Hand-over note, after visits to a music-shop chain and two music schools

They want a wind-up mechanical metronome with a visible pendulum, an audible tick and a bell for the first beat of the bar. Pupils practise with it on pianos and shelves, where batteries are always flat. We plan 100,000 a year.

What they need:

- **Tempo:** 40 to 208 beats a minute on the customary 39 marks (steps of 2 up to 60, 3 to 72, 4 to 120, 6 to 144, then 8). Each mark is to be within 5 % of its tempo.
- **Evenness:** left and right beats may differ by no more than 5 %.
- **Bell:** on every 2nd, 3rd, 4th or 6th beat, or silent, and changeable while it runs.
- **Running time:** at least 15 minutes at 120 on one winding, with the bell on every second beat.
- **Winding:** a child winds it, so no more than 0.1 N m at the key. Adults keep turning when it is full, so 0.3 N m must break nothing.
- **Setting the tempo:** no more than 4 N by finger. The setting must not creep while it runs.
- **Visibility:** the swing must be readable from a music stand, at least 20 degrees to each side.
- **Sound:** tick and bell must be heard over a piano played at medium volume.
- **Size:** no more than 240 mm high, 140 mm wide and 130 mm deep, with everything that sticks out.
- **Mass:** no more than 650 g.
- **Transport:** it travels in school bags. The front must close, and the pendulum must be held still inside.

It is used in dry rooms between 10 and 35 °C. It needn't be sealed against dust or water. It mates with nothing but the shelf and the player's hands. Processes and suppliers are open.

## Design

**Forty beats a minute under 240 mm**

The slowest mark settles the layout. A beat of 1.5 s from a plain hanging pendulum needs 9.81 × (1.5/π)² = 2.24 m. I have 240 mm. So the pendulum gets a fixed bob below its pivot and a sliding weight above it. Raising the weight adds inertia and takes away restoring moment. Between 40 and 208 the ratio of the two must change by (208/40)² = 27.

I put the pivot 53 mm above the table and let the rod lean back 10 degrees with the case's front wall. The rod reaches 143.5 mm up from the pivot. The bob is 30 mm across and about 47 g, centred 27 mm below the pivot. Everything fixed to the rod gives roughly 1160 g mm of restoring moment. At 40 the 8.2 g weight stands about 129 mm up and cancels 1060 of it. Inertia is then near 209,000 g mm², and the beat is π√(209,000/(97 × 9661)) = 1.5 s. The marks take about 105 mm of the 108 mm that the weight can travel.

That small remainder of 97 g mm is the price: 1 % on the bob's mass shifts it by an eighth. So bob and weight are paired on a balance, and an M8 × 16 set screw in the bob's underside regulates the tempo through a hole in the base.

The rod is 3.5 × 1 mm hard stainless strip, blanked, with 39 notches milled in its back. A leaf spring behind the zinc weight clicks into them. The bob is sintered steel, because it is too thick for a sound zinc casting.

**Getting the key's turn to the pendulum**

The key belongs on the side, clear of the swing, so its arbor runs across the case while the pendulum's shaft runs front to back. An ordinary anchor needs an escape wheel on a shaft parallel to the pendulum's, hence a right-angle gear. I use two pallet discs on the pendulum shaft instead, 3.9 mm apart. The wheel's teeth travel along that shaft, so the wheel's own shaft lies parallel to the key and one spur mesh does. The wheel has 12 teeth on a 15 mm radius. Half its pitch is π × 15/12 = 3.9 mm, which sets the pallets' spacing. Each tooth rests on a flat face, then slides down a ramp that pushes as far before the middle of the swing as after it.

The gear has 96 teeth and the pinion 10, module 0.5. One barrel turn gives 9.6 × 24 = 230 beats, so 15 minutes at 120 takes 1800/230 = 7.8 turns. The mainspring is 0.15 × 6 mm strip, 2.6 m long, with about 22 turns between tight and run down. At 1070 MPa it gives 1070 × 6 × 0.15²/6 = 24 N mm. A two-stage train of 40 to 1 would need fewer turns, but the same push at the wheel would take the whole 0.1 N m at the key, and another shaft. One stage wins.

Each coil of the spring is formed less curved than it lies when tight, by the same amount all along. All coils then carry the same moment and open together.

**Keeping the beat even**

The wheel must keep its place across the pallets: I estimate that 0.1 mm there makes long and short beats differ by 7 %. So the escape shaft's two brass bushes are pushed in from outside onto a 0.06 mm feeler once the frame is closed. A set screw in the rod's hub lets the rod be turned against the pallets.

Both escape and pendulum shafts are case-hardened 16MnCr5 with ground 0.95 mm pivots, since friction grows with the pivot's radius. The arbor is ground to 5.96 mm, and to 3.96 mm at its left end, and runs in reamed seats, to keep the gear in depth.

**Bell on 2, 3, 4 or 6**

Twelve teeth make 24 beats a turn, which 2, 3, 4 and 6 all divide. Four acetal cams with 12, 8, 6 and 4 teeth can therefore sit directly on the escape shaft. Sliding the cams under a fixed follower would drag on the shaft that times the beat. I slide the follower and hammer instead, on a strip with a knob: five places 2.5 mm apart, held by a leaf in V notches. Pushed in is silent. The cam teeth have sloping sides, so the follower can climb them while the movement runs. The hammer rests just clear of the bell and reaches it only by overswing, so the rim rings freely.

**Being heard, being light**

A spring of 0.3 N keeps the pendulum shaft's tip on a stainless disc, and the disc bears on a rib of the case's front wall. Each tick goes into that wall. The frame's screw slots allow about 1 mm of sliding, so the movement is pushed forward until the disc touches.

The frame is two stamped 1.2 mm steel plates on three 45 mm spacers. Brass plates of 3 mm, thick enough to take threads directly, would add about 135 g and bring 560 g to 695 g, over the limit. Collars drawn in the sheet take tapping screws instead.

At 100,000 a year the case, base and scale plate are moulded in ABS, which suits dry rooms, and the cover in clear polycarbonate. Weight and barrel are zinc die castings. Ratchet, pawl and flat springs are stamped. Hub, key stem and knob are turned. Screws, set screws, rivets, spacers, washers and feet are bought.

**Putting it together**

Pendulum, spring barrel and escape shaft are built up separately. The pallets are glued to their shaft and filled with oil under vacuum before the shaft goes into the rod's hub. The bob is sintered too, and up to 0.7 g of oil in its pores would add 1.5 % to its mass. Selector, pendulum, escape shaft and barrel go onto the left plate, the right plate closes the frame, and the ratchet is staked on the arbor. The bridge with the front bearing follows. I set the bushes, the beat and the hammer gap, then lower the case over the movement and screw it from below. Knob, key, base, feet and cover come last.

**Against the brief**

- Size: met. 210 mm high, 112 mm deep, and 124 mm wide with the key folded out, within 240, 130 and 140.
- Mass: met, 560 g of the 650 allowed.
- Winding: met for the child, 0.024 N m plus a little friction, against 0.1. The forced turn is still to be tested. At 0.3 N m the arbor's 3 mm relief sees 16 × 300/(π × 27) = 57 MPa, the gear tooth 300/24 = 12.5 N, and the key bow's ends at most 140 MPa, which they stand. The mainspring's outer hook is to be tested at that torque.
- Running time: estimated at 35 minutes, and 27 with the bell on every second beat. To be tested.
- Tempo: estimated within 3 % while the escapement is oiled, to be tested at 10 and 35 °C, as cold thickens the oil. Missed once it runs dry, when the 40 mark falls 7 to 10 % slow. It needs oil. So the pores of the sintered pallets are filled with oil, at a small extra cost and only after they are glued to their shaft, since oil would spoil the bond. A long run has to show how many years that keeps the 40 mark within 5 %.
- Evenness: estimated at 2 to 3 %, or 4.2 % if the wheel shifts through its whole 0.06 mm of play after the beat is set, to be tested.
- Swing: free to 44 degrees. The working swing of about 25 is to be tested.
- Setting force: about 1 N to slide and 2.7 N out of a notch, estimated. The weight itself pulls with only 0.08 N. To be tested.
- Bell: met for the choice, with five held places for 2, 3, 4, 6 and silent. Changing it while it runs is to be tested, since the climbing follower pushes the escape shaft endways. If that upsets the beat, the cam teeth need gentler sides.
- Sound: to be tested.
- Transport: missed at 40, 42 and 44. The rod parks behind a catch and between two pins in the cover, but those pins need the weight slid to 46 or faster first, or the front won't close. This stays open: the pins must be placed clear of the weight, or the buyer asked whether sliding it first will do.

Other weak spots: the rod runs only 1.1 mm in front of its catch, and I expect to true about one rod in four by hand. The case's screw bosses are thick where they meet the side walls and may leave sink marks. Their own walls are 1.8 mm, which makes a boss 5.9 mm across, twice the 2.9 mm screw. Walls of 1.3 mm would sink less but give only 4.9 mm, thin for that screw. Trial mouldings must settle it: if they show marks, the bosses have to move in from the side walls.

design.py (build123d, millimetres) builds the pieces and their assembly, and ends with product, the parts list, where each made piece names the folder of its shop programs. Part 1 of 2:

FILE: design.py
"""Key-wound pendulum metronome with a bell, 40 to 208 beats a minute."""

from functools import cache
from math import acos, asin, atan2, cos, degrees, pi, radians, sin, sqrt, tan

from build123d import *


# Case and cover
HEIGHT, RIM, LEDGE, WALL = 210, 3.5, 68, 2.2
ROWS = [(RIM, 55, 56, 5, 7.5, 5), (104, 42, 41.5, 4, 5.5, 6), (212, 21.5, 19.5, 2, 3, 7.5)]  # z, half width, half depth, side bow, front bow, corner
CROWN_ACROSS, CROWN_ALONG, TOP_EDGE, LEDGE_R = 55, 200, 6, 8
SLOT_HALF, SLOT_FRONT, SLOT_END = 31, -42.3, -39
RECESS, KEY_RECESS, SELECTOR_RECESS, SELECTOR_HOLE = 1.1, 18, (13, 18), (7.5, 4.5)
COVER_STEP, COVER_WALL, COVER_GAP, LIP_BACK = 0.3, 1.8, 0.1, -40.5
GRIP_PITCH, GRIP_FROM, SIDE_GRIPS, TOP_GRIPS = 1.85, 137, 17, 11
TAB_X, TAB_W, PIN_X, PIN_Z, HOOK_W, HOOK_T, BARB = 15.5, 7, 3.8, 188.5, 9.5, 1.3, 0.6
TOE, TOE_H, COVER_TILT = 1.1, 1.7, 22
MOUNT, MOUNT_SCREWS, RIB_T, BOSS_T, BOSS_SLIT, BOSS_DEPTH = 69.5, [(41.1, -15), (39.8, 25)], 1.3, 1.8, 1.4, 26.5
GUARD_H, GUARD_W, GUARD_GAP = 21, 24, 0.7
BASE_T, BASE_BOSS, BASE_SCREW_X, BASE_SCREW_Y, FOOT_X, FOOT_Y, FOOT_H = 2, 7, 17.5, (-22, 30), 41, 43.5, 1.5

# Pendulum and scale, in the leaning plane of the rod: y up the rod from the pivot, z toward the front
LEAN, PIVOT = 10, (0, -38.9, 53)
SWING = Plane(PIVOT, x_dir=(1, 0, 0), z_dir=(0, -cos(radians(LEAN)), sin(radians(LEAN))))
SCALE_FACE, SCALE_T, SCALE_W, SCALE_FOOT, SCALE_TOP, SCALE_PEGS = -5, 1.5, 39, 20.5, 157.5, (40, 125)
SOCKET_Y, SOCKET_H, LATCH_Y, CATCH_T, CATCH_Y, TICK_IN, TICK_OUT, TICK_W = 149, 3.4, 149.8, 1, 141.3, 6.4, 12.4, 0.8
TEMPI = [*range(40, 60, 2), *range(60, 72, 3), *range(72, 120, 4), *range(120, 144, 6), *range(144, 209, 8)]
ROD_W, ROD_T, ROD_TIP, ROD_FOOT_W, ROD_SHOULDER, DIMPLE_Y, DIMPLE_D, DIMPLE_H = 3.5, 1, 143.5, 9, 12.5, 140, 2, 0.4
WEIGHT_W, WEIGHT_H, WEIGHT_TOP, WEIGHT_BACK, WEIGHT_FRONT = 17, 18.5, 66.5, -1, 3.6
WEIGHT_PEG_X, WEIGHT_PEG_Y, LEAF_T, CLICK_Y, CLICK_W, CLICK_DEPTH = 5, -13.5, 0.2, -5.5, 0.8, 0.23
BOB_D, BOB_DROP, BOB_BACK, BOB_HEEL, BOB_RIM, BOB_FRONT, BOB_NECK, BOB_RIVETS, ROD_FOOT = 30, 27, -6.4, -7.6, 3.4, 4.8, -4.8, (-7.5, -12.5), -15.5
RATING_D, RATING_L, RATING_Y, RATING_Z, RATING_THREAD = 8, 16, -42.2, -1.5, 21.5  # M8 set screw
SHAFT_D, SEAT_D, PIVOT_D, SHAFT_FLAT, SHAFT_FRONT, SHAFT_BACK, END_PLAY = 3, 2.48, 0.95, 1, 1.4, -28, 0.6
HUB_R, HUB_L, HUB_SPIGOT, HUB_BORE, DISC_D, DISC_T, DISC_RIVET_X = 4, 5, 2.5, 2.5, 15, 0.8, 5
THRUST_T, THRUST_RIVETS, THRUST_BEND, THRUST_LIFT = 0.15, (-17.5, -13.3), -11, 1
SWING_LIMIT, RATE = 44, 0.993  # RATE: the tempo at a working swing of 25 degrees, against that of a small free swing

# Movement, in the plane of its plates: x to the back, y up, z to the right
SIDE = Plane.YZ
PLATE_X, SHEET, BUSH_BORE, BUSH_D, BUSH_FLANGE, BUSH_L, LUG_W, LUG_ROOT, BRIDGE_W, BRIDGE_BELLY = 22.5, 1.2, 1, 4, 0.8, 1.1, 8, 16, 8, 13
ARBOR, SELECTOR, HAMMER, BELL = Vector(6, 37), Vector(18, 62), Vector(0, 53.5), Vector(30, 31)
PILLARS, PILLAR_AF = [(-18, 61), (-9, 11.5), (38, 60)], 5.5
MODULE, GEAR_TEETH, PINION_TEETH, SHIFT = 0.5, 96, 10, 0.4
WHEEL_R, WHEEL_TEETH, WHEEL_T, WHEEL_BELOW, ESCAPE_D, SQUARE, SQUARE_HOLE = 15, 12, 1, 19, 3.7, 3, 3.05
PALLET_R, PALLET_HUB, PALLET_T, PALLET_STEP, PALLET_LEAD, PALLET_EDGE, RAMP_W, RAMP_H, RECOIL = 5.4, 3.2, 1.6, 3.9, 2.9, 0.5, 2, 0.95, 3
CAM_T, CAM_CREST, CAM_ROOT, CAM_TIP, CAM_LAND, CAM_RAMP, CAM_DROP, NOSE_R, NOSE_AT, BELL_BEATS = 2.5, 0.8, 8.2, 9.8, 2, 28, -8, 8.5, -15, (2, 3, 4, 6)
GATE_R, GROOVE_W, GROOVE_DEPTH = 6.2, 2.4, 0.6
BARREL_X, BARREL_H, BARREL_R, BARREL_WALL, GEAR_W, LID_T = 10.5, 10, 21.5, 1.5, 2.4, 1
ARBOR_SEAT, PIVOT_SEAT, ARBOR_PLAY = 6, 4, 0.04  # reamed seats on a ground arbor keep the gear in depth with the pinion
CORE_D, CORE_L, ARBOR_SQUARE, ARBOR_CORNERS, ARBOR_HEAD, ARBOR_END = 9, 6.2, 4.4, 5.8, 0.6, 35
SPUR_H, SPUR_W, SPUR_AT, EYE_D, EYE_AT = 0.6, 1.8, 40, 3, 4
MAIN_T, MAIN_W, MAIN_TURNS, MAIN_INNER, MAIN_OUTER = 0.15, 6, 26, 12.5, 19.1  # run down, 22 turns of the key from tight; its open inner coils are drawn with the rest at the wall
MAIN_FLEX = 0.069  # 1/mm: each coil is formed so much less curved than it lies wound tight, so all open together and none binds on the next
RATCHET_R, RATCHET_ROOT, RATCHET_TEETH, RATCHET_T, PAWL, PAWL_ANCHOR = 8, 6.8, 18, 1.5, Vector(-7, 45), 8
STRIP_W, STRIP_T, STRIP_BEND, STRIP_END, TANG_END, TANG_W, DETENT_X, DETENT_T, DETENT_RIVETS = 5, 1.5, 2.5, 52, 57, 3, 42.5, 0.3, (1.5, 7)
LEVER_T, ARM_W, SADDLE_W, SADDLE_H, HEAD_D, HEAD_GAP, BELL_R, BELL_H, BELL_T, BELL_POST = 0.5, 1.6, 7, 3.5, 6, 0.55, 19, 15, 0.8, 10
WIRE, COIL_R, COIL_PITCH, STUD_D, STUD_TAIL = 0.4, 2, 0.6, 3, 2.2
PILOT, CLEAR, RIVET_HOLE, COLLAR_H, BRIDGE_SCREW_Y, BRIDGE_SCREW_Z = 2.3, 3.2, 2.05, 0.9, 9, -13  # pilot and clearance of ST2.9 and M3 screws

# Key and knob
KNOB_D, KNOB_L = 10.5, 10.5
STEM_D, STEM_TIP, BOW_X, BOW_T, BOW_LEAN, BOW_HOLE, BOW_SWING = 6, 62, 58, 2, 26, 2.5, (-12, 231)

# Places that follow from the sizes above
CENTRES = MODULE * (GEAR_TEETH + PINION_TEETH) / 2
ARBOR_D, ARBOR_PIVOT = ARBOR_SEAT - ARBOR_PLAY, PIVOT_SEAT - ARBOR_PLAY
ARBOR_SEEN = SWING.to_local_coords(Vector(0, ARBOR.X, ARBOR.Y))
WHEEL_Z = ARBOR_SEEN.Z + sqrt(CENTRES**2 - (WHEEL_BELOW + ARBOR_SEEN.Y) ** 2)
WALL_FACE, PLATE_OUT = SCALE_FACE - SCALE_T, PLATE_X + SHEET
RATCHET_X = PLATE_OUT + 0.2
STEM_X = RATCHET_X + RATCHET_T + ARBOR_HEAD
REAR_LUG, FRONT_LUG = SHAFT_BACK - END_PLAY - BUSH_FLANGE, SHAFT_FRONT + END_PLAY + BUSH_FLANGE
SHAFT_TIP, SHAFT_TAIL, PALLET_Z = FRONT_LUG + SHEET, REAR_LUG - SHEET - THRUST_LIFT, WHEEL_Z - PALLET_LEAD
RECOIL_RISE = (PALLET_R + PALLET_EDGE - RAMP_W) * tan(radians(RECOIL))
WHEEL_PHASE = 90 - LEAN + degrees(asin((RECOIL_RISE + RAMP_H * (1 - (PALLET_EDGE + WHEEL_T / 2) / RAMP_W) - PALLET_LEAD) / WHEEL_R))  # a tooth lies on the entry ramp
LEVER_X = -WHEEL_T / 2 - 2.5 * CAM_T - LEVER_T / 2  # the follower stands over the three-beat cam
LUG_X = LEVER_X - 0.1
HEAD_Y = HAMMER.Y + SADDLE_H


def beside(y, z):
    """A point of the rod's frame as it lies on the movement's plates."""
    p = SWING.from_local_coords((0, y, z))
    return Vector(p.Y, p.Z)


def polar(r, angle):
    return Vector(r * cos(radians(angle)), r * sin(radians(angle)))


ESCAPE = beside(-WHEEL_BELOW, WHEEL_Z)
LATCH = beside(LATCH_Y, WALL_FACE)  # the edge that the cover's hook catches behind
COVER_FOOT = (0, -47.1, LEDGE + 0.4)  # the cover tips forward about the front of its foot
BRIDGE_SCREWS = [beside(y, BRIDGE_SCREW_Z) for y in (-BRIDGE_SCREW_Y, BRIDGE_SCREW_Y)]
MESH = degrees(atan2((ARBOR - ESCAPE).Y, (ARBOR - ESCAPE).X))
UP = (Align.CENTER, Align.CENTER, Align.MIN)
DOWN = (Align.CENTER, Align.CENTER, Align.MAX)


def turned(profile):
    """A round piece from its (radius, z) outline."""
    with BuildPart() as p:
        with BuildSketch(Plane.XZ):
            Polygon(*profile, align=None)
        revolve()
    return p.part


def rounded(corners):
    """A face from (x, y, corner radius) points."""
    with BuildSketch() as s:
        Polygon(*[c[:2] for c in corners], align=None)
        for x, y, r in corners:
            if r:
                fillet(s.vertices().sort_by_distance((x, y, 0))[0], r)
    face = s.face()
    return face if face.normal_at().Z > 0 else -face


def mirrored(half):
    return half + [(-x, *rest) for x, *rest in half[::-1] if x]


def fold(edge, width, t, r, angle):
    """Adds a bend at a sheet's edge (x along it, y off the sheet, origin on the underside) and gives the plane of the flange."""
    axis = Axis(edge.from_local_coords((0, 0, t + r if angle > 0 else -r)), edge.x_dir * (1 if angle > 0 else -1))
    section = Face(Wire.make_polygon([edge.from_local_coords((x * width / 2, 0, z)) for x, z in ((-1, 0), (1, 0), (1, t), (-1, t))]))
    add(Solid.revolve(section, abs(angle), axis))
    return Plane(Vertex(edge.origin).rotate(axis, abs(angle)).center(), edge.x_dir, edge.z_dir.rotate(Axis((0, 0, 0), axis.direction), abs(angle)))


def edge_at(x, y, heading, z=0):
    return Plane((x, y, z), x_dir=polar(1, heading - 90), z_dir=(0, 0, 1))


def ahead(plane, length):
    return plane.shift_origin(plane.from_local_coords((0, length, 0)))


def path(start, heading, toward, moves):
    """The centre line of a bent wire or strip, and the axes of its coils: a number feeds, (angle, radius[, pitch]) bends, ("turn", angle) rolls."""
    p, h, n, edges, coils = Vector(start), Vector(heading), Vector(toward), [], []
    for move in moves:
        if not isinstance(move, tuple):
            edges.append(Edge.make_line(p, p + h * move))
            p += h * move
        elif move[0] == "turn":
            n = n.rotate(Axis((0, 0, 0), h), move[1])
        else:
            angle, r, pitch = (*move, 0)[:3]
            spin, centre = Axis((0, 0, 0), h.cross(n)), p + n * r
            rise = spin.direction * (pitch * angle / 360)
            end = centre - n.rotate(spin, angle) * r + rise
            if pitch:
                coils.append((centre, rise))
            else:
                edges.append(Edge.make_three_point_arc(p, centre - n.rotate(spin, angle / 2) * r, end))
            p, h, n = end, h.rotate(spin, angle), n.rotate(spin, angle)
    return edges, coils


def wire_spring(bending):
    # A torsion spring, its coils drawn as a plain ring
    edges, [(centre, rise)] = path(*bending)
    with BuildPart() as p:
        with BuildSketch(Plane(centre + rise / 2, z_dir=rise)):
            Circle(COIL_R + WIRE / 2 + 0.02)
            Circle(COIL_R - WIRE / 2 - 0.02, mode=Mode.SUBTRACT)
        extrude(amount=(rise.length + WIRE) / 2 + 0.02, both=True)
        for edge in edges:
            with BuildSketch(Plane(edge @ 0, z_dir=edge % 0)):
                Circle(WIRE / 2)
            sweep(path=edge)
    return p.part


def gear(teeth, shift, backlash, phase=0):
    """Involute teeth of 20 degrees, the first centred on the angle phase."""
    pitch = MODULE * teeth / 2
    base, root, tip = pitch * cos(radians(20)), pitch + MODULE * (shift - 1.25), pitch + MODULE * (shift + 1)
    involute = lambda r: tan(acos(base / max(r, base))) - acos(base / max(r, base))
    half = lambda r: degrees((MODULE * (pi / 2 + 2 * shift * tan(radians(20))) - backlash) / (2 * pitch) + involute(pitch) - involute(r))
    edges, radii = [], (root, (root + tip) / 2, tip)
    for k in range(teeth):
        a = phase + 360 * k / teeth
        rise, fall = [polar(r, a - half(r)) for r in radii], [polar(r, a + half(r)) for r in radii[::-1]]
        edges += [Edge.make_three_point_arc(*rise), Edge.make_line(rise[2], fall[0]), Edge.make_three_point_arc(*fall), Edge.make_line(fall[2], polar(root, a + 360 / teeth - half(root)))]
    return Face(Wire(edges))


# ---------------------------------------------------------------- case, cover, scale, base
def row(z):
    """The pyramid's sizes at a height, on a parabola through the three rows."""
    share = [(z - b[0]) * (z - c[0]) / (a[0] - b[0]) / (a[0] - c[0]) for a, b, c in (ROWS, ROWS[1:] + ROWS[:1], ROWS[2:] + ROWS[:2])]
    return [sum(k * r[i] for k, r in zip(share, ROWS)) for i in range(1, 6)]


def plan(z, inset):
    """The pyramid's section: four bowed sides with round corners."""
    x, y, side_bow, front_bow, corner = row(z)
    x, y = x - inset, y - inset
    with BuildSketch() as s:
        with BuildLine():
            for way in (1, -1):
                ThreePointArc((way * (x - side_bow), front_bow - y), (way * x, 0), (way * (x - side_bow), y - front_bow))
                ThreePointArc((side_bow - x, way * (y - front_bow)), (0, way * y), (x - side_bow, way * (y - front_bow)))
        make_face()
        fillet(s.vertices(), corner - inset)
    return s.face()


@cache
def pyramid(inset=0):
    with BuildPart() as p:
        loft([Pos(0, 0, z) * plan(z, inset) for z in (0, ROWS[1][0], ROWS[2][0])])
        with BuildSketch(Plane.XZ):
            with Locations((0, HEIGHT - CROWN_ACROSS)):
                Rectangle(80, 80, align=(Align.CENTER, Align.MIN))
                Circle(CROWN_ACROSS - inset, mode=Mode.SUBTRACT)
            split(bisect_by=Plane.XZ.offset(CROWN_ACROSS / 3 - HEIGHT), keep=Keep.BOTTOM)
        crown = Axis((0, 0, HEIGHT - CROWN_ALONG), (1, 0, 0))
        add(Solid.revolve(p.pending_faces.pop().rotate(crown, -10), 20, crown), mode=Mode.SUBTRACT)
        fillet(p.faces().sort_by(Axis.Z)[-1].edges(), TOP_EDGE - inset)
    return p.part


def wall_y(z, depth):
    """Where the plane that lies depth in front of the rod passes the height z."""
    return PIVOT[1] + (z - PIVOT[2]) * tan(radians(LEAN)) - depth / cos(radians(LEAN))


def bay(inset):
    """The room that the cover takes: in front of the leaning wall and above the ledge."""
    z, y = LEDGE + inset, lambda z: wall_y(z, WALL_FACE + inset)
    with BuildPart() as p:
        with BuildSketch(SIDE):
            add(rounded([(-70, z + 0.7, 0), (y(z), z, LEDGE_R - inset), (y(220), 220, 0), (-70, 220, 0)]))
        extrude(amount=70, both=True)
    return p.part


def rod_slot():
    with BuildPart() as p:
        with BuildSketch(Plane.XY.offset(LEDGE - 4)):
            add(rounded(mirrored([(TAB_X + TAB_W / 2 + 0.2, SLOT_FRONT + 0.07, 0), (SLOT_HALF, SLOT_END, 0), (SLOT_HALF, -25, 0)])))
        extrude(amount=12, taper=-1)
        split(bisect_by=SWING.offset(WALL_FACE))
    return p.part


def side_openings():
    """The recesses and holes of the key and the selector, drawn out to the right."""
    with BuildPart() as p:
        with BuildSketch(SIDE.offset(40)):
            with Locations(ARBOR):
                Circle(KEY_RECESS / 2)
            with Locations(SELECTOR):
                Ellipse(SELECTOR_RECESS[0] / 2, SELECTOR_RECESS[1] / 2)
        extrude(amount=40)
        add(pyramid(RECESS), mode=Mode.SUBTRACT)
        with BuildSketch(SIDE.offset(40)):
            with Locations(ARBOR):
                Circle(KEY_RECESS / 2 - 2)
        add(extrude(amount=40, mode=Mode.PRIVATE) & pyramid(RECESS / 2), mode=Mode.SUBTRACT)
        with BuildSketch(SIDE.offset(42)):
            with Locations(ARBOR):
                Circle(STEM_D / 2 + 1)
            with Locations(SELECTOR):
                Rectangle(*SELECTOR_HOLE)
        extrude(amount=38)
    return p.part


def front_holes():
    """For the scale plate's pegs and the cover's hook."""
    with BuildPart() as p:
        with Locations((0, LATCH.X + 4, LATCH.Y - 0.8)):
            Box(HOOK_W + 2, 70, 4.6, align=(Align.CENTER, Align.MAX, Align.CENTER))
        with Locations(*[SWING.from_local_coords((0, y, WALL_FACE)) + Vector(0, 4, 0) for y in SCALE_PEGS]):
            Cylinder(1.55, 70, rotation=(90, 0, 0), align=UP)
    return p.part


def abutment():
    """A rib on the front wall, which the sound disc bears on."""
    face = [beside(y, SHAFT_TIP + DISC_T + z) for y, z in ((-9, 4.5), (-2, 0), (2, 0))]
    with BuildPart() as p:
        with BuildSketch(SIDE):
            Polygon(*face, (face[2].X + 0.15, LEDGE - 1), (face[0].X, LEDGE - 1), align=None)
        extrude(amount=RIB_T, both=True)
        with BuildSketch(Plane((0, face[1].X, face[0].Y))):
            Rectangle(RIB_T, 20)
        extrude(amount=LEDGE - face[0].Y, taper=-0.5, mode=Mode.INTERSECT)
    return p.part


def case_fittings():
    """Screw bosses, each a thin loop on the side wall that is cored up to where it meets that wall, and the abutment of the sound disc."""
    with BuildPart() as p:
        for x, y in MOUNT_SCREWS:
            with BuildSketch(Plane((x, y, MOUNT))):
                Circle(PILOT / 2 + BOSS_T)
                Rectangle(6, BOSS_SLIT + 2 * RIB_T, align=(Align.MIN, Align.CENTER))
                Rectangle(6, BOSS_SLIT, align=(Align.MIN, Align.CENTER), mode=Mode.SUBTRACT)
            extrude(amount=48, taper=-0.5)
            with Locations((x, y, MOUNT)):
                Cone(PILOT / 2 + 0.1, PILOT / 2 - 0.15, BOSS_DEPTH, align=UP, mode=Mode.SUBTRACT)
        mirror(about=Plane.YZ)
        with BuildSketch(SIDE):  # the leaning wall runs straight down behind the slot
            Polygon(*[(wall_y(z, WALL_FACE - depth), z) for z, depth in ((LEDGE - 1, 0), (LEDGE - 1, WALL), (LEDGE + 9, WALL), (LEDGE + 9, 0))], align=None)
        extrude(amount=SLOT_HALF + 1.5, both=True)
        add(abutment())
    return p.part


def case_room():
    return pyramid(WALL) - bay(-WALL) - case_fittings()


@cache
def make_case():
    with BuildPart() as p:
        add(pyramid())
        add([bay(0), case_room()], mode=Mode.SUBTRACT)
        split(bisect_by=Plane.XY.offset(RIM))
        add([rod_slot(), side_openings(), front_holes()], mode=Mode.SUBTRACT)
    return p.part


def cover_grips():
    with BuildPart() as p:
        for k in range(SIDE_GRIPS):
            z = GRIP_FROM + k * GRIP_PITCH
            with BuildSketch(Plane((row(z)[0] - row(z)[2] - 1.5, wall_y(z, WALL_FACE) + 1, z), x_dir=(0, 1, 0), z_dir=(1, 0, 0))):
                Polygon((-20, -0.4), (0, -0.65), (0, 0.65), (-20, 0.4), align=None)
            extrude(amount=10)
        mirror(about=Plane.YZ)
        with BuildSketch(Plane((0, wall_y(HEIGHT, WALL_FACE) + 1, HEIGHT - 4))):
            with GridLocations(GRIP_PITCH, 0, TOP_GRIPS, 1):
                Polygon((-0.4, -20), (0.4, -20), (0.65, 0), (-0.65, 0), align=None)
        extrude(amount=6)
        add(pyramid(COVER_STEP - 0.45), mode=Mode.INTERSECT)
    return p.part


def hook_window():
    """Lets the mould reach the face of the hook's barb."""
    y, z, _ = LATCH
    with BuildPart() as p:
        with BuildSketch(SIDE):
            Polygon((y, z - 0.05), (y + BARB + 0.1, z + BARB + 0.05), (y + BARB + 0.1, z + 3.5), (y - 20, z + 3.8), (y - 20, z - 0.25), align=None)
        extrude(amount=HOOK_W, both=True)
        with BuildSketch(Plane.XY.offset(z - 1)):
            Polygon(*mirrored([(HOOK_W / 2 + 0.45, y - 20), (HOOK_W / 2 + 0.2, y + 1)]), align=None)
        extrude(amount=6, mode=Mode.INTERSECT)
    return p.part


def cover_hook():
    y, z, _ = LATCH
    with BuildPart() as p:
        with BuildSketch(SIDE):
            Polygon((y + 1.5, z - HOOK_T), (y + 1.5, z - 0.2), (y + BARB, z + BARB), (y - 19, z + BARB), (y - 19, z - HOOK_T - 0.45), align=None)
        extrude(amount=HOOK_W, both=True)
        with BuildSketch(Plane.XY.offset(z - 3)):
            Polygon(*mirrored([(HOOK_W / 2 + 0.15, y - 19), (HOOK_W / 2 - 0.1, y + 2)]), align=None)
        extrude(amount=6, mode=Mode.INTERSECT)
    return p.part


def cover_room():
    """The cover's hollow, above its bottom lip and round its pins and hook."""
    with BuildPart() as p:
        add(cover_hook())
        with BuildSketch(SIDE):
            Polygon((-60, LEDGE - 6), (LIP_BACK, LEDGE - 6), (LIP_BACK, LEDGE + 1.9), (-60, LEDGE + 2.3), align=None)
        extrude(amount=60, both=True)
        with Locations(Plane.XZ.offset(-wall_y(PIN_Z, SCALE_FACE + 0.8))):
            with Locations((PIN_X, PIN_Z), (-PIN_X, PIN_Z)):
                Cone(0.9, 1.5, 14.5, align=UP)
    return pyramid(COVER_STEP + COVER_WALL) - p.part


def cover_outside():
    with BuildPart() as p:
        add(pyramid(COVER_STEP))
        add(cover_grips())
        add(bay(COVER_GAP), mode=Mode.INTERSECT)
        add(cover_hook() - bay(COVER_GAP + 1))
        with BuildSketch(SIDE.offset(TAB_X), SIDE.offset(-TAB_X)):  # the tabs pass through the slot, and their toes hook under the ledge
            y, z = SLOT_FRONT + 0.15, LEDGE - WALL + 0.2
            Polygon((LIP_BACK, LEDGE + 1), (y, LEDGE + 1), (y, z), (y - TOE, z - TOE_H), (y - TOE, z - TOE_H - 0.5), (LIP_BACK, z - TOE_H - 0.6), align=None)
        extrude(amount=TAB_W / 2, both=True)
    return p.part

@cache
def make_cover():
    with BuildPart() as p:
        add(cover_outside())
        add([cover_room(), hook_window()], mode=Mode.SUBTRACT)
    return p.part

@cache
def ticks():
    """Where the weight's top edge stands at each tempo: one beat lasts pi * sqrt(inertia / restoring moment)."""
    steel, zinc, sintered, tops = 7.85e-3, 6.7e-3, 6.9e-3, {}
    weight, leaf = make_weight(), make_weight_spring().volume * steel
    mass = weight.volume * zinc + leaf
    centre = (weight.volume * zinc * weight.center().Y + leaf * WEIGHT_PEG_Y) / mass
    for _ in range(2):  # the rod's notches follow the ticks
        moment, inertia = 0, weight.matrix_of_inertia[2][2] * zinc
        for part, density in ((notched_rod(tops.values()), steel), (Pos(0, -BOB_DROP) * make_bob(), sintered), (RATING * make_set_screw(RATING_D, RATING_L), steel), (make_pallet(1), 2 * sintered),
                              *[(Pos(0, y) * make_rivet(2, BOB_GRIP), steel) for y in BOB_RIVETS]):
            m, y = part.volume * density, part.center().Y
            moment, inertia = moment - m * y, inertia + m * y * y + part.matrix_of_inertia[2][2] * density
        for tempo in TEMPI:
            k = (pi * tempo / RATE / 60) ** 2 / (9810 * cos(radians(LEAN)))
            tops[tempo] = round((sqrt(1 + 4 * k * (moment - k * inertia) / mass) - 1) / (2 * k) - centre, 2)
    return tops


CATCH = [(-3.7, CATCH_Y), (3.7, CATCH_Y), (5.4, SOCKET_Y - 3.4), (-5.4, SOCKET_Y - 3.4)]


def catch_window():
    """Lets the mould reach the back of the rod catch."""
    with BuildPart() as p:
        with BuildSketch(Plane.XY.offset(-SCALE_T)):
            Polygon(*mirrored([(3.9, CATCH_Y - 0.3), (5.4, SOCKET_Y - 3.6)]), align=None)
        extrude(amount=SCALE_T + SOCKET_H - CATCH_T / 2, taper=1)
    return p.part


@cache
def make_scale():
    with BuildPart() as p:
        with BuildSketch() as s:
            with BuildLine():
                Polyline((-SCALE_W / 2, SCALE_TOP - 4), (-SCALE_W / 2, SCALE_FOOT), (SCALE_W / 2, SCALE_FOOT), (SCALE_W / 2, SCALE_TOP - 4))
                ThreePointArc((SCALE_W / 2, SCALE_TOP - 4), (0, SCALE_TOP), (-SCALE_W / 2, SCALE_TOP - 4))
            make_face()
            fillet(s.vertices().group_by(Axis.Y)[-1], 5)
        extrude(amount=-SCALE_T)
        with BuildSketch():  # ticks, left and right in turn, on two long lines
            for k, tempo in enumerate(TEMPI + TEMPI[-1:]):
                with Locations(((-1) ** (k + 1) * (TICK_IN + TICK_OUT) / 2, ticks()[tempo])):
                    Rectangle(TICK_OUT - TICK_IN, TICK_W)
            for x, top in ((-TICK_IN, ticks()[40]), (TICK_IN, ticks()[42])):
                with Locations((x, (top + ticks()[208]) / 2)):
                    Rectangle(TICK_W, top - ticks()[208] + TICK_W)
        extrude(amount=-0.4, mode=Mode.SUBTRACT)
        with Locations((0, CATCH_Y)):  # the line above the ticks
            Box(SCALE_W - 5, 1.4, 0.2, align=DOWN, mode=Mode.SUBTRACT)
        with BuildSketch(Plane((0, SOCKET_Y, 0))):  # the cover's socket
            SlotOverall(20, 7.8)
            SlotOverall(14.6, 4.6, mode=Mode.SUBTRACT)
        extrude(amount=SOCKET_H)
        with BuildSketch(SIDE):  # a ramp leads the hook through to the plate's back edge
            low = SOCKET_Y - 2.6
            Polygon((low, -SCALE_T), (LATCH_Y, -SCALE_T), (LATCH_Y + 0.2, 0.5 - SCALE_T), (LATCH_Y + 4.2, SOCKET_H), (low - 0.1, SOCKET_H), align=None)
        extrude(amount=HOOK_W / 2 + 0.6, both=True, mode=Mode.SUBTRACT)
        add(catch_window(), mode=Mode.SUBTRACT)
        with BuildSketch(Plane.XY.offset(SOCKET_H)):  # the parked rod is sprung back behind this lip, between two nibs
            Polygon(*CATCH, align=None)
        lip = extrude(amount=-CATCH_T, mode=Mode.PRIVATE)
        sides = lip.faces().sort_by(Axis.Z)[0].edges().filter_by(Axis.X, reverse=True)
        add(lip.chamfer(CATCH_T / 2, None, sides))
        with Locations(*[(x, CATCH_Y + 1.5, SOCKET_H - CATCH_T) for x in (-2.8, 2.8)]):
            Cone(0.4, 0.9, 0.3, align=DOWN)
        with Locations(*[(0, y, -SCALE_T) for y in SCALE_PEGS]):
            Cone(1.1, 1.5, 2, align=DOWN)
    return p.part


BASE_SCREWS = [(x, y) for x in (-BASE_SCREW_X, BASE_SCREW_X) for y in BASE_SCREW_Y]


def make_base():
    with BuildPart() as p:
        with BuildSketch(Plane.XY.offset(RIM)):
            add(plan(RIM, 0.8))
        extrude(amount=-BASE_T)
        fillet(p.faces().sort_by(Axis.Z)[0].edges(), 1.5)
        with BuildSketch(Plane((0, -ROWS[0][2], RIM))):  # prying notch
            RectangleRounded(8, 9, 1)
        extrude(amount=-BASE_T, mode=Mode.SUBTRACT)
        with BuildSketch(Plane.XY.offset(RIM)):  # the lip that centres the case
            add(plan(RIM + 2.5, WALL + 0.3))
            add(plan(RIM + 2.5, WALL + 1.6), mode=Mode.SUBTRACT)
            with Locations((0, -ROWS[0][2])):
                Rectangle(12, 14, mode=Mode.SUBTRACT)
        extrude(amount=2.5)
        with Locations(*[(x, y, RIM) for x, y in BASE_SCREWS]):
            Cone(4.9, 4.7, BASE_BOSS - RIM, align=UP)
        with Locations(*[(x, y, RIM - BASE_T) for x, y in BASE_SCREWS]):
            Cone(3.3, 3.2, BASE_BOSS - RIM, align=UP, mode=Mode.SUBTRACT)
            Cylinder(CLEAR / 2, BASE_BOSS, align=UP, mode=Mode.SUBTRACT)
        with BuildSketch(Plane((0, BELL.X, RIM))):  # sound slots under the bell
            with GridLocations(5, 0, 4, 1):
                SlotOverall(24, 2, rotation=90)
        extrude(amount=-BASE_T, mode=Mode.SUBTRACT)
        with Locations((0, wall_y(RIM - BASE_T / 2, RATING_Z), RIM)):  # a hexagon key reaches the bob's screw
            Hole(3.2)
        with BuildSketch(Plane((0, wall_y(GUARD_H, BOB_HEEL - GUARD_GAP), GUARD_H))):  # in a knock the bob lands on this partition, not on the wheel or the rear bearing
            Rectangle(GUARD_W, 1, align=(Align.CENTER, Align.MIN))
            with GridLocations(GUARD_W / 2, 0, 2, 1):
                Rectangle(1, 5, align=(Align.CENTER, Align.MIN))
        extrude(amount=RIM - GUARD_H, taper=-0.6)
    return p.part


# ---------------------------------------------------------------- pendulum
def notched_rod(tops):
    with BuildPart() as p:
        with BuildSketch():
            w, foot = ROD_W / 2, ROD_FOOT_W / 2
            add(rounded(mirrored([(foot, ROD_FOOT, 1), (foot, ROD_SHOULDER, 0.5), (w, ROD_SHOULDER, 0), (w, ROD_TIP, 0.5)])))
            Circle(HUB_SPIGOT, mode=Mode.SUBTRACT)
            with Locations(*[(0, y) for y in BOB_RIVETS]):
                Circle(RIVET_HOLE / 2, mode=Mode.SUBTRACT)
        extrude(amount=ROD_T)
        with Locations((0, DIMPLE_Y, ROD_T)):  # the dimple stops the weight
            Cylinder(DIMPLE_D / 2, DIMPLE_H, align=UP)
        with Locations((0, DIMPLE_Y, 0)):
            Cylinder(DIMPLE_D / 2, DIMPLE_H, align=UP, mode=Mode.SUBTRACT)
        if tops:
            with BuildSketch(SIDE):  # the weight's spring clicks into a notch at each tempo
                with Locations(*[(top + CLICK_Y, 0) for top in tops]):
                    Polygon((-CLICK_W / 2, 0), (CLICK_W / 2, 0), (0, CLICK_DEPTH), align=None)
            extrude(amount=ROD_W, both=True, mode=Mode.SUBTRACT)
    return p.part


def make_rod():
    return notched_rod(ticks().values())


RATING = Pos(0, RATING_Y, RATING_Z) * Rot(90, 0, 0)
BOB_MOUTH, BOB_GRIP = Plane((0, -BOB_D / 2, RATING_Z), z_dir=(0, 1, 0)), ROD_T / 2 - BOB_BACK


def bob_channel():
    """Where the rod's foot lies."""
    with BuildSketch() as s:
        with Locations((0, BOB_DROP + BOB_NECK)):
            Rectangle(ROD_FOOT_W + 0.2, BOB_NECK - ROD_FOOT + 0.1, align=(Align.CENTER, Align.MAX))
    return s.sketch


@cache
def make_bob(tapped=True):
    """Riveted to the rod for good, and paired with its weight on a balance. The screw in its underside, which has a locking patch,
    regulates the tempo at 40 by 12 % each way, 1 % a quarter turn."""
    r = BOB_D / 2
    with BuildPart() as p:
        add(turned([(0, BOB_HEEL), (r, BOB_HEEL), (r, BOB_RIM), (r - 0.3, BOB_RIM), (r / 3, BOB_FRONT), (0, BOB_FRONT)]))
        with BuildSketch(SIDE):  # the upper half passes the escape wheel
            Polygon((-2, BOB_HEEL), (r, BOB_HEEL), (r, BOB_BACK), (-1, BOB_BACK), align=None)
        extrude(amount=r, both=True, mode=Mode.SUBTRACT)
        seat = Pos(0, 0, -ROD_T / 2) * bob_channel()
        extrude(seat, BOB_BACK + ROD_T / 2)
        extrude(seat, BOB_D, mode=Mode.SUBTRACT)
        with Locations(*[(0, BOB_DROP + y) for y in BOB_RIVETS]):
            Hole(RIVET_HOLE / 2)
        if tapped:
            add([BOB_MOUTH * drilled(6.8, RATING_THREAD + 2), BOB_MOUTH * Solid.make_cylinder(RATING_D / 2, RATING_THREAD)], mode=Mode.SUBTRACT)
    return p.part


@cache
def make_weight(staked=True):
    with BuildPart() as p:
        with BuildSketch(Plane.XY.offset(WEIGHT_BACK)):
            add(rounded(mirrored([(WEIGHT_W / 2 - 3.3, -WEIGHT_H, 0), (WEIGHT_W / 2, 4 - WEIGHT_H, 0), (WEIGHT_W / 2, 0, 0)])))
        extrude(amount=6, taper=1.5)
        with Locations((0, 0, WEIGHT_FRONT - 50)):
            Cylinder(50, 60, rotation=(90, 0, 0), mode=Mode.INTERSECT)
        chamfer(p.faces().sort_by(Axis.Z)[-1].edges(), 0.5)
        with BuildSketch(Plane.XZ):  # the rod's channel
            Polygon(*mirrored([(ROD_W / 2 + 0.15, WEIGHT_BACK), (ROD_W / 2 + 0.1, ROD_T / 2)]), align=None)
        extrude(amount=WEIGHT_H, mode=Mode.SUBTRACT)
        with Locations(*[(x, WEIGHT_PEG_Y, WEIGHT_BACK) for x in (-WEIGHT_PEG_X, WEIGHT_PEG_X)]):  # staked flat, to clear the scale when the rod is parked
            Cylinder(1, LEAF_T + (0.4 if staked else 0.9), align=DOWN)
            if staked:
                with Locations((0, 0, -LEAF_T)):
                    Cylinder(1.5, 0.4, align=DOWN)
    return p.part


def leaf(edge, width, t, legs):
    """Adds a strip that runs on from a sheet's edge: (bend angle, inside radius, straight length) for each leg."""
    for angle, r, length in legs:
        plane = fold(edge, width, t, r, angle)
        add(Solid.make_box(width, length, t, plane.shift_origin(plane.from_local_coords((-width / 2, 0, 0)))))
        edge = ahead(plane, length)


@cache
def make_weight_spring():
    """Its tongue presses the rod against the weight, and the tongue's nose finds the rod's notches."""
    with BuildPart() as p:
        with BuildSketch():
            RectangleRounded(2 * WEIGHT_PEG_X + 4.5, 5, 1)
            with GridLocations(2 * WEIGHT_PEG_X, 0, 2, 1):
                Circle(1.02, mode=Mode.SUBTRACT)
        extrude(amount=LEAF_T)
        leaf(edge_at(0, 2.5, 90), 3, LEAF_T, [(1.5, 8, CLICK_Y - WEIGHT_PEG_Y - 3.85), (28.5, 0.8, 0.3), (-60, 0.8, 0.8)])
    return p.part


BEAT_SCREW_Z = -ROD_T / 2 - HUB_L / 2


def make_hub(staked=True):
    """Its M3 set screw lets the rod be turned against the pallets, to even out the beat."""
    end = [(HUB_SPIGOT, ROD_T), (3, ROD_T), (3, ROD_T + 0.5), (HUB_BORE / 2, ROD_T + 0.5)] if staked else [(HUB_SPIGOT, ROD_T + 0.8), (HUB_BORE / 2, ROD_T + 0.8)]
    with BuildPart() as p:
        add(turned([(HUB_BORE / 2, -HUB_L), (HUB_R, -HUB_L), (HUB_R, 0), (HUB_SPIGOT, 0), *end]))
        with Locations((0, 0, -HUB_L / 2)):
            Cylinder(1.5, 2 * HUB_R, rotation=(90, 0, 0), mode=Mode.SUBTRACT)
    return p.part


def pivot(shoulder, tip, d=PIVOT_D):
    """The outline of a pivot, from its shoulder to its pointed tip."""
    return [(d / 2, shoulder), (d / 2, tip - (d / 2 - 0.15) * (1 if tip > shoulder else -1)), (0.15, tip), (0, tip)]


SEAT_Z, FLAT_END = -ROD_T / 2 - HUB_L, PALLET_Z + 2 * PALLET_STEP


def make_pendulum_shaft():
    """The hub goes on up to the shoulder; the flat keys both pallets, and its end places them."""
    with BuildPart() as p:
        add(turned([*pivot(SHAFT_BACK, SHAFT_TAIL)[::-1], (SHAFT_D / 2, SHAFT_BACK), (SHAFT_D / 2, SEAT_Z), (SEAT_D / 2, SEAT_Z), (SEAT_D / 2, SHAFT_FRONT), *pivot(SHAFT_FRONT, SHAFT_TIP)]))
        with Locations((0, SHAFT_FLAT, FLAT_END)):
            Box(SHAFT_D, SHAFT_D, FLAT_END - SHAFT_BACK, align=(Align.CENTER, Align.MIN, Align.MAX), mode=Mode.SUBTRACT)
    return p.part


def pallet_bore():
    with BuildSketch() as s:
        Circle(SHAFT_D / 2 + 0.02)
        split(bisect_by=Plane.XZ.offset(-SHAFT_FLAT - 0.02))
    return s.face()


def pallet_outline(hand):
    with BuildSketch() as s:
        Circle(PALLET_R)
        with Locations((hand * PALLET_EDGE, 0)):
            Rectangle(8, 8, align=(Align.MIN if hand > 0 else Align.MAX, Align.MAX), mode=Mode.SUBTRACT)
        Circle(PALLET_HUB)
    return s.face()


def make_pallet(hand):
    """A hardened disc with a gap: a tooth rides on its oiled face, then slides down the ramp at the gap's edge.
    The ramp pushes as far before the middle of the swing as after it, so the drive leaves the tempo alone."""
    with BuildPart() as p:
        with BuildSketch():
            add(pallet_outline(hand))
        extrude(amount=PALLET_T)
        with BuildSketch(Plane.XZ):
            Polygon((-hand * PALLET_R, 0), (hand * PALLET_EDGE, 0), (hand * PALLET_EDGE, RECOIL_RISE + RAMP_H), (hand * (PALLET_EDGE - RAMP_W), RECOIL_RISE), align=None)
        extrude(amount=PALLET_R, mode=Mode.SUBTRACT)
        Cylinder(PALLET_HUB, PALLET_STEP, align=UP)
        extrude(pallet_bore(), PALLET_STEP, dir=(0, 0, 1), mode=Mode.SUBTRACT)
    return p.part


def make_sound_disc():
    """Closes the front bearing: it takes the thrust of the pendulum shaft, and passes each tick to the case."""
    with BuildPart() as p:
        Cylinder(DISC_D / 2, DISC_T, align=UP)
        with GridLocations(2 * DISC_RIVET_X, 0, 2, 1):
            Hole(RIVET_HOLE / 2)
    return p.part


THRUST_ANGLE = round(degrees(atan2(THRUST_LIFT, -THRUST_BEND)), 1) + 0.1


def make_thrust_spring():
    """Keeps the tip of the leaning pendulum shaft on the sound disc, with 0.3 N."""
    with BuildPart() as p:
        with BuildSketch():
            add(rounded([(THRUST_RIVETS[0] - 2.3, -2.3, 1), (THRUST_BEND, -2.3, 1), (THRUST_BEND, 2.3, 1), (THRUST_RIVETS[0] - 2.3, 2.3, 1)]))
            with Locations(*[(x, 0) for x in THRUST_RIVETS]):
                Circle(RIVET_HOLE / 2, mode=Mode.SUBTRACT)
        extrude(amount=THRUST_T)
        leaf(edge_at(THRUST_BEND, 0, 0), 2, THRUST_T, [(THRUST_ANGLE, 2, 1.5 - THRUST_BEND)])
    return p.part


# ---------------------------------------------------------------- frame
BEND = 2 * SHEET
TAIL = (7, SELECTOR.X + STRIP_W / 2)
PAWL_HOOK = PAWL + Vector(-COIL_R, PAWL_ANCHOR)


def collars(plane, places, inward):
    """Extruded holes for tapping screws."""
    with BuildPart() as p:
        with BuildSketch(plane.offset(0 if inward > 0 else SHEET)):
            with Locations(*places):
                Circle((PILOT + SHEET) / 2)
                Circle(PILOT / 2, mode=Mode.SUBTRACT)
        extrude(amount=inward * (SHEET + COLLAR_H))
    return p.part


def plate(inward, stock):
    """What both plates share; inward is the way of z toward the other plate, and stock is left in the seats for reaming."""
    low, high = BASE_BOSS + BEND, MOUNT - BEND
    with BuildPart() as p:
        with BuildSketch():
            add(rounded([(-31, low, 3), (-16, low, 0), (-13.5, 6, 2), (-4.5, 6, 2), (-2, low, 0), (42, low, 3), (42, high, 3), (-25.5, high, 0), (-31, 56, 3)]))
            with Locations(*PILLARS):
                Circle(CLEAR / 2, mode=Mode.SUBTRACT)
            with Locations(ESCAPE):
                Circle(BUSH_D / 2 - stock, mode=Mode.SUBTRACT)
            with Locations(*BRIDGE_SCREWS):
                Circle(PILOT / 2, mode=Mode.SUBTRACT)
        extrude(amount=SHEET)
        add(collars(Plane.XY, BRIDGE_SCREWS, inward))
        (front_x, front_y), (rear_x, rear_y) = MOUNT_SCREWS
        middle, width = (front_y + rear_y) / 2, rear_y - front_y + 8
        with BuildSketch(fold(edge_at(middle, high, 90), width, SHEET, SHEET, -90 * inward)):
            front, rear = front_x - PLATE_X - BEND, rear_x - PLATE_X - BEND
            add(rounded([(-width / 2, 0, 0), (width / 2, 0, 0), (width / 2, rear + 2.85, 3), (-width / 2, front + 2.85, 3)]))
            with Locations((front_y - middle, front), (rear_y - middle, rear)):  # the movement slides forward until the sound disc bears on the case
                SlotCenterToCenter(0.7, CLEAR, mode=Mode.SUBTRACT)
        extrude(amount=SHEET)
        for y in BASE_SCREW_Y:
            lug = fold(edge_at(y, low, -90), 9, SHEET, SHEET, 90 * inward)
            with BuildSketch(lug):
                reach = PLATE_X - BASE_SCREW_X - SHEET
                add(rounded([(-4.5, 0, 0), (4.5, 0, 0), (4.5, reach + 4, 2), (-4.5, reach + 4, 2)]))
                with Locations((0, reach)):
                    Circle(PILOT / 2, mode=Mode.SUBTRACT)
            extrude(amount=SHEET)
            add(collars(lug, [(0, reach)], inward))
    return p.part


def make_left_plate(stock=0):
    with BuildPart() as p:
        add(plate(1, stock))
        root = beside(0, REAR_LUG - BEND)
        edge = edge_at(root.X, root.Y, 180 - LEAN)
        with BuildSketch(edge):
            add(rounded(mirrored([(LUG_ROOT / 2, 0, 0), (LUG_ROOT / 2, -1.5, 0.7), (LUG_ROOT / 2 + 1.6, -1.5, 0.7), (LUG_ROOT / 2 + 1.6, 3, 2), (LUG_W / 2 + 1.6, 16.5, 2), (LUG_W / 2 + 1.6, 30, 0)])))
        with BuildSketch():
            with Locations(ARBOR):
                Circle(PIVOT_SEAT / 2 - stock)
            with Locations(BELL):
                Circle(2.1)
            with Locations((sum(TAIL) / 2, SELECTOR.Y)):
                Rectangle(TAIL[1] - TAIL[0] + 0.2, STRIP_T + 0.15)
        extrude(amount=SHEET, mode=Mode.SUBTRACT)
        with BuildSketch(fold(edge, LUG_ROOT, SHEET, SHEET, 90)):  # carries the pendulum's rear bearing
            reach = PLATE_X - SHEET
            add(rounded(mirrored([(LUG_ROOT / 2, 0, 0), (LUG_W / 2, 14, 0), (LUG_W / 2, reach + 4.2, 3)])))
            with Locations((0, reach)):
                Circle(BUSH_D / 2, mode=Mode.SUBTRACT)
            with Locations(*[(0, reach + x) for x in THRUST_RIVETS]):
                Circle(RIVET_HOLE / 2, mode=Mode.SUBTRACT)
        extrude(amount=SHEET)
    return p.part


def make_right_plate(stock=0):
    with BuildPart() as p:
        add(plate(-1, stock))
        with BuildSketch():
            for at, d in [(ARBOR, ARBOR_SEAT - 2 * stock), (PAWL, STUD_TAIL), (PAWL_HOOK, 1.2), *[((y, SELECTOR.Y), RIVET_HOLE) for y in DETENT_RIVETS]]:
                with Locations(at):
                    Circle(d / 2)
            with Locations(SELECTOR):
                Rectangle(STRIP_W + 0.2, STRIP_T + 0.15)
        extrude(amount=SHEET, mode=Mode.SUBTRACT)
    return p.part


def make_bridge():
    """Carries the pendulum's front bearing; a nose on each leg stops the bob."""
    bob = polar(BOB_DROP, SWING_LIMIT)
    bank = bob.X - sqrt((BOB_D / 2) ** 2 - (PLATE_OUT - bob.Y) ** 2) - 0.02
    reach, wide = FRONT_LUG - SHEET - BRIDGE_SCREW_Z, BRIDGE_SCREW_Y + 3.3
    with BuildPart() as p:
        with BuildSketch():
            Polygon(*mirrored([(8, -BRIDGE_BELLY / 2), (PLATE_X - 6, -BRIDGE_W / 2), (PLATE_X, -BRIDGE_W / 2), (PLATE_X, BRIDGE_W / 2), (PLATE_X - 6, BRIDGE_W / 2), (8, BRIDGE_BELLY / 2)]), align=None)
            Circle(BUSH_D / 2, mode=Mode.SUBTRACT)
            with GridLocations(2 * DISC_RIVET_X, 0, 2, 1):
                Circle(RIVET_HOLE / 2, mode=Mode.SUBTRACT)
        extrude(amount=SHEET)
        for way in (1, -1):
            with BuildSketch(fold(edge_at(way * PLATE_X, 0, 90 - 90 * way), BRIDGE_W, SHEET, SHEET, -90)):
                add(rounded(mirrored([(BRIDGE_W / 2, 0, 0), (bank, 1.2, 0.6), (bank, 4, 0.6), (bank - 1, 5, 1), (bank - 1, reach - 5.5, 1), (wide, reach - 2.5, 2), (wide, reach + 3.3, 3)])))
                with GridLocations(2 * BRIDGE_SCREW_Y, 0, 2, 1):
                    with Locations((0, reach)):
                        Circle(CLEAR / 2, mode=Mode.SUBTRACT)
            extrude(amount=SHEET)
    return p.part


OIL_SINK = 0.55
BUSH = [(BUSH_BORE / 2, OIL_SINK - BUSH_L), (BUSH_BORE / 2 + OIL_SINK, -BUSH_L), (BUSH_D / 2 - 0.15, -BUSH_L), (BUSH_D / 2 + 0.03, 0.2 - BUSH_L), (BUSH_D / 2 + 0.03, 0), (2.75, 0), (2.75, BUSH_FLANGE), (BUSH_BORE / 2, BUSH_FLANGE)]


def make_bush():
    return turned(BUSH)

def stud_outline(length, sheet, staked):
    tail = [(0, -sheet - 0.6), (1.6, -sheet - 0.6), (1.6, -sheet), (STUD_TAIL / 2, -sheet)] if staked else [(0, -sheet - 1.3), (STUD_TAIL / 2, -sheet - 1.3)]
    return [*tail, (STUD_TAIL / 2, 0), (STUD_D / 2, 0), (STUD_D / 2, length), (2.6, length), (2.6, length + 1), (0, length + 1)]

PAWL_STUD, HAMMER_STUD = (4.9, SHEET), (SADDLE_W + 0.2, STRIP_T)


def make_pawl_stud(staked=True):
    return turned(stud_outline(*PAWL_STUD, staked))


def make_hammer_stud(staked=True):
    return turned(stud_outline(*HAMMER_STUD, staked))


# ---------------------------------------------------------------- spring motor
CORE_X, THREAD_X, RELIEF_D = BARREL_X + LID_T + 0.2, STEM_X + 1.9, 3


def arbor_outline(shoulder=STEM_X):
    return [(0, -PLATE_OUT - 1), (ARBOR_PIVOT / 2, -PLATE_OUT - 1), (ARBOR_PIVOT / 2, 0.2 - PLATE_X), (ARBOR_D / 2, 0.2 - PLATE_X), (ARBOR_D / 2, CORE_X), (CORE_D / 2, CORE_X),
            (CORE_D / 2, CORE_X + CORE_L), (ARBOR_D / 2, CORE_X + CORE_L), (ARBOR_D / 2, RATCHET_X), (ARBOR_CORNERS / 2, RATCHET_X), (ARBOR_CORNERS / 2, shoulder),
            (RELIEF_D / 2, shoulder), (RELIEF_D / 2, THREAD_X), (2, THREAD_X), (2, ARBOR_END), (0, ARBOR_END)]  # M4 for the key


def squared(outline, across, start, end, angle=0):
    """A shaft with a square formed on part of its length."""
    with BuildPart() as p:
        add(turned(outline))
        with BuildSketch(Plane.XY.offset(start)):
            Circle(5)
            Rectangle(across, across, rotation=angle, mode=Mode.SUBTRACT)
        extrude(amount=end - start, mode=Mode.SUBTRACT)
    return p.part


SQUARE_END = STEM_X + 0.4  # before staking


def make_arbor(staked=True):
    """An undercut spur is staked up from its core, to stand in the mainspring's eye. The end of its square is staked over the ratchet, so the key may come off."""
    with BuildPart() as p:
        add(squared(arbor_outline(STEM_X if staked else SQUARE_END), ARBOR_SQUARE, RATCHET_X, STEM_X - ARBOR_HEAD if staked else SQUARE_END))
        if staked:
            with BuildSketch(Plane.XY.offset(CORE_X + CORE_L / 2)):
                Polygon(*[polar(CORE_D / 2 + h, SPUR_AT + a) for h, a in ((-0.5, 4), (SPUR_H, -2), (SPUR_H, 5), (-0.5, 38))], align=None)
            extrude(amount=SPUR_W / 2, both=True)
    return p.part


HOOK_R, MAIN_GRIP, MAIN_START = 0.9, CORE_D / 2 + MAIN_T / 2, 5
MAIN_RADII = [MAIN_GRIP] + [MAIN_INNER + (MAIN_OUTER - MAIN_INNER) * k / (2 * MAIN_TURNS) for k in range(2 * MAIN_TURNS + 1)]  # after each half turn
MAIN_COILS = [(180, round((a + b) / 2, 2)) for a, b in zip(MAIN_RADII, MAIN_RADII[1:])]
MAIN_BENDING = (polar(MAIN_GRIP, MAIN_START), polar(1, MAIN_START + 90), polar(1, MAIN_START + 180),  # the first half turn grips the arbor; the end hooks round the barrel's wall
                [(180 - MAIN_START, MAIN_GRIP), *MAIN_COILS, ("turn", 180), (90, HOOK_R), 1.3, (90, HOOK_R), 3])


def make_mainspring():
    sides = [[], []]
    for e in path(*MAIN_BENDING)[0]:
        for side, way in zip(sides, (1, -1)):
            points = [e @ u + (e % u).cross(Vector(0, 0, way * MAIN_T / 2)) for u in (0, 0.5, 1)]
            side.append(Edge.make_line(points[0], points[2]) if e.geom_type == GeomType.LINE else Edge.make_three_point_arc(*points))
    with BuildPart() as p:
        with BuildSketch():
            add(Face(Wire([*sides[0], *sides[1], Edge.make_line(sides[0][0] @ 0, sides[1][0] @ 0), Edge.make_line(sides[0][-1] @ 1, sides[1][-1] @ 1)])))
        extrude(amount=MAIN_W / 2, both=True)
        eye = polar(1, MAIN_START + degrees(EYE_AT / MAIN_GRIP))
        with Locations(Plane(eye * (MAIN_GRIP + 0.2), z_dir=eye)):
            Cylinder(EYE_D / 2, 1, align=DOWN, mode=Mode.SUBTRACT)
    return p.part


MAIN_END = path(*MAIN_BENDING)[0][-3] @ 1
LID_R = BARREL_R - 0.9


def barrel_room():
    inside, floor = BARREL_R - BARREL_WALL, BARREL_H - GEAR_W
    with BuildPart() as p:
        add(turned([(0, 0), (LID_R, 0), (LID_R, LID_T), (inside, LID_T), (inside - 0.2, floor), (0, floor)]))
        fillet(p.edges().sort_by(Axis.Z)[-1], 0.3)
        with BuildSketch(Plane.YZ.offset(inside - 1)):  # takes the mainspring's outer end
            y = MAIN_END.Y - MAIN_T / 2 - 0.08
            Polygon((y - 0.12, -1), (y + 1.9, -1), (y + 1.7, floor), (y, floor), align=None)
        extrude(amount=BARREL_WALL + 1.2)
    return p.part


@cache
def make_barrel(staked=True, stock=0):
    """Its rim is rolled over the lid."""
    lip, height = (LID_R - 0.5, 0.6) if staked else (LID_R, 0.9)
    with BuildPart() as p:
        add(turned([(lip, 0), (lip, -height), (BARREL_R, -height), (BARREL_R, 0)]))
        Cone(BARREL_R, BARREL_R + 0.15, BARREL_H - GEAR_W, align=UP)
        with BuildSketch(Plane.XY.offset(BARREL_H - GEAR_W)):
            add(gear(GEAR_TEETH, -SHIFT, 0.08, MESH + 180 / GEAR_TEETH))
        extrude(amount=GEAR_W)
        with Locations((0, 0, BARREL_H)):
            Cone(5, 4.8, PLATE_X - 0.2 - BARREL_X - BARREL_H, align=UP)
        add(barrel_room(), mode=Mode.SUBTRACT)
        Hole(ARBOR_SEAT / 2 - stock)
    return p.part


def make_lid():
    with BuildPart() as p:
        Cylinder(LID_R - 0.05, LID_T, align=UP)
        Hole(ARBOR_SEAT / 2 + 0.05)
    return p.part


def make_ratchet():
    with BuildPart() as p:
        with BuildSketch():
            step = 360 / RATCHET_TEETH
            Polygon(*[polar(r, 90 + k * step + a) for k in range(RATCHET_TEETH) for r, a in ((RATCHET_R, -2), (RATCHET_R, 0), (RATCHET_ROOT, 0), (RATCHET_ROOT, 2))], align=None)
            Rectangle(ARBOR_SQUARE + 0.05, ARBOR_SQUARE + 0.05, mode=Mode.SUBTRACT)
        extrude(amount=RATCHET_T)
    return p.part


def make_pawl():
    with BuildPart() as p:
        with BuildSketch():
            x, y, _ = ARBOR + Vector(-0.12, RATCHET_ROOT + 0.03) - PAWL
            add(rounded([(0, -2.5, 0), (4.5, -0.6, 2), (x - 3, y + 1.2, 2), (x - 0.2, y, 0), (x, y, 0), (x, y + 2, 0.5), (x - 2.5, 2, 3), (0, 2, 0)]))
            Circle(4)
            Circle(STUD_D / 2 + 0.05, mode=Mode.SUBTRACT)
        extrude(amount=RATCHET_T)
    return p.part


PAWL_BENDING = ((-COIL_R, PAWL_ANCHOR + 0.35, -SHEET), (0, 0, 1), (0, -1, 0),
                [SHEET + 3.7, (90, 0.8), PAWL_ANCHOR - 0.45, ("turn", 90), (4 * 360 + 120, COIL_R, -COIL_PITCH), 7.2, ("turn", -90), (90, 0.8), 0.8])


def make_pawl_spring():
    return wire_spring(PAWL_BENDING)


# ---------------------------------------------------------------- escape wheel and bell work
JOURNAL = PLATE_X - BUSH_FLANGE - 0.15
# End play would move the wheel across the pallets and make the beat limp: once the frame is closed, both bushes are pushed in alike onto a feeler
ESCAPE_PLAY = 0.06
ESCAPE_BUSH_X = JOURNAL + ESCAPE_PLAY / 2 + BUSH_FLANGE
CAMS_END = -WHEEL_T / 2 - len(BELL_BEATS) * CAM_T
PINION_X, PINION_R = (BARREL_X + BARREL_H - GEAR_W - 1, JOURNAL - 0.5), MODULE * (PINION_TEETH / 2 + 0.9 + SHIFT)
PINION_BLANK = [(ESCAPE_D / 2, PINION_X[0]), (PINION_R, PINION_X[0]), (PINION_R, PINION_X[1]), (ESCAPE_D / 2, PINION_X[1])]


ESCAPE_END = JOURNAL + 2.3
ESCAPE_BODY = [(SQUARE / 2, -JOURNAL), (SQUARE / 2, CAMS_END + 0.5), (ESCAPE_D / 2, CAMS_END + 1), *PINION_BLANK, (ESCAPE_D / 2, JOURNAL)]


def make_escape_shaft():
    with BuildPart() as p:
        add(squared([*pivot(-JOURNAL, -ESCAPE_END)[::-1], *ESCAPE_BODY, *pivot(JOURNAL, ESCAPE_END)], SQUARE, CAMS_END, WHEEL_T / 2))
        with BuildSketch(Plane.XY.offset(PINION_X[0])):
            Circle(5)
            add(gear(PINION_TEETH, SHIFT, 0.03), mode=Mode.SUBTRACT)
        extrude(amount=PINION_X[1] - PINION_X[0], mode=Mode.SUBTRACT)
    return p.part
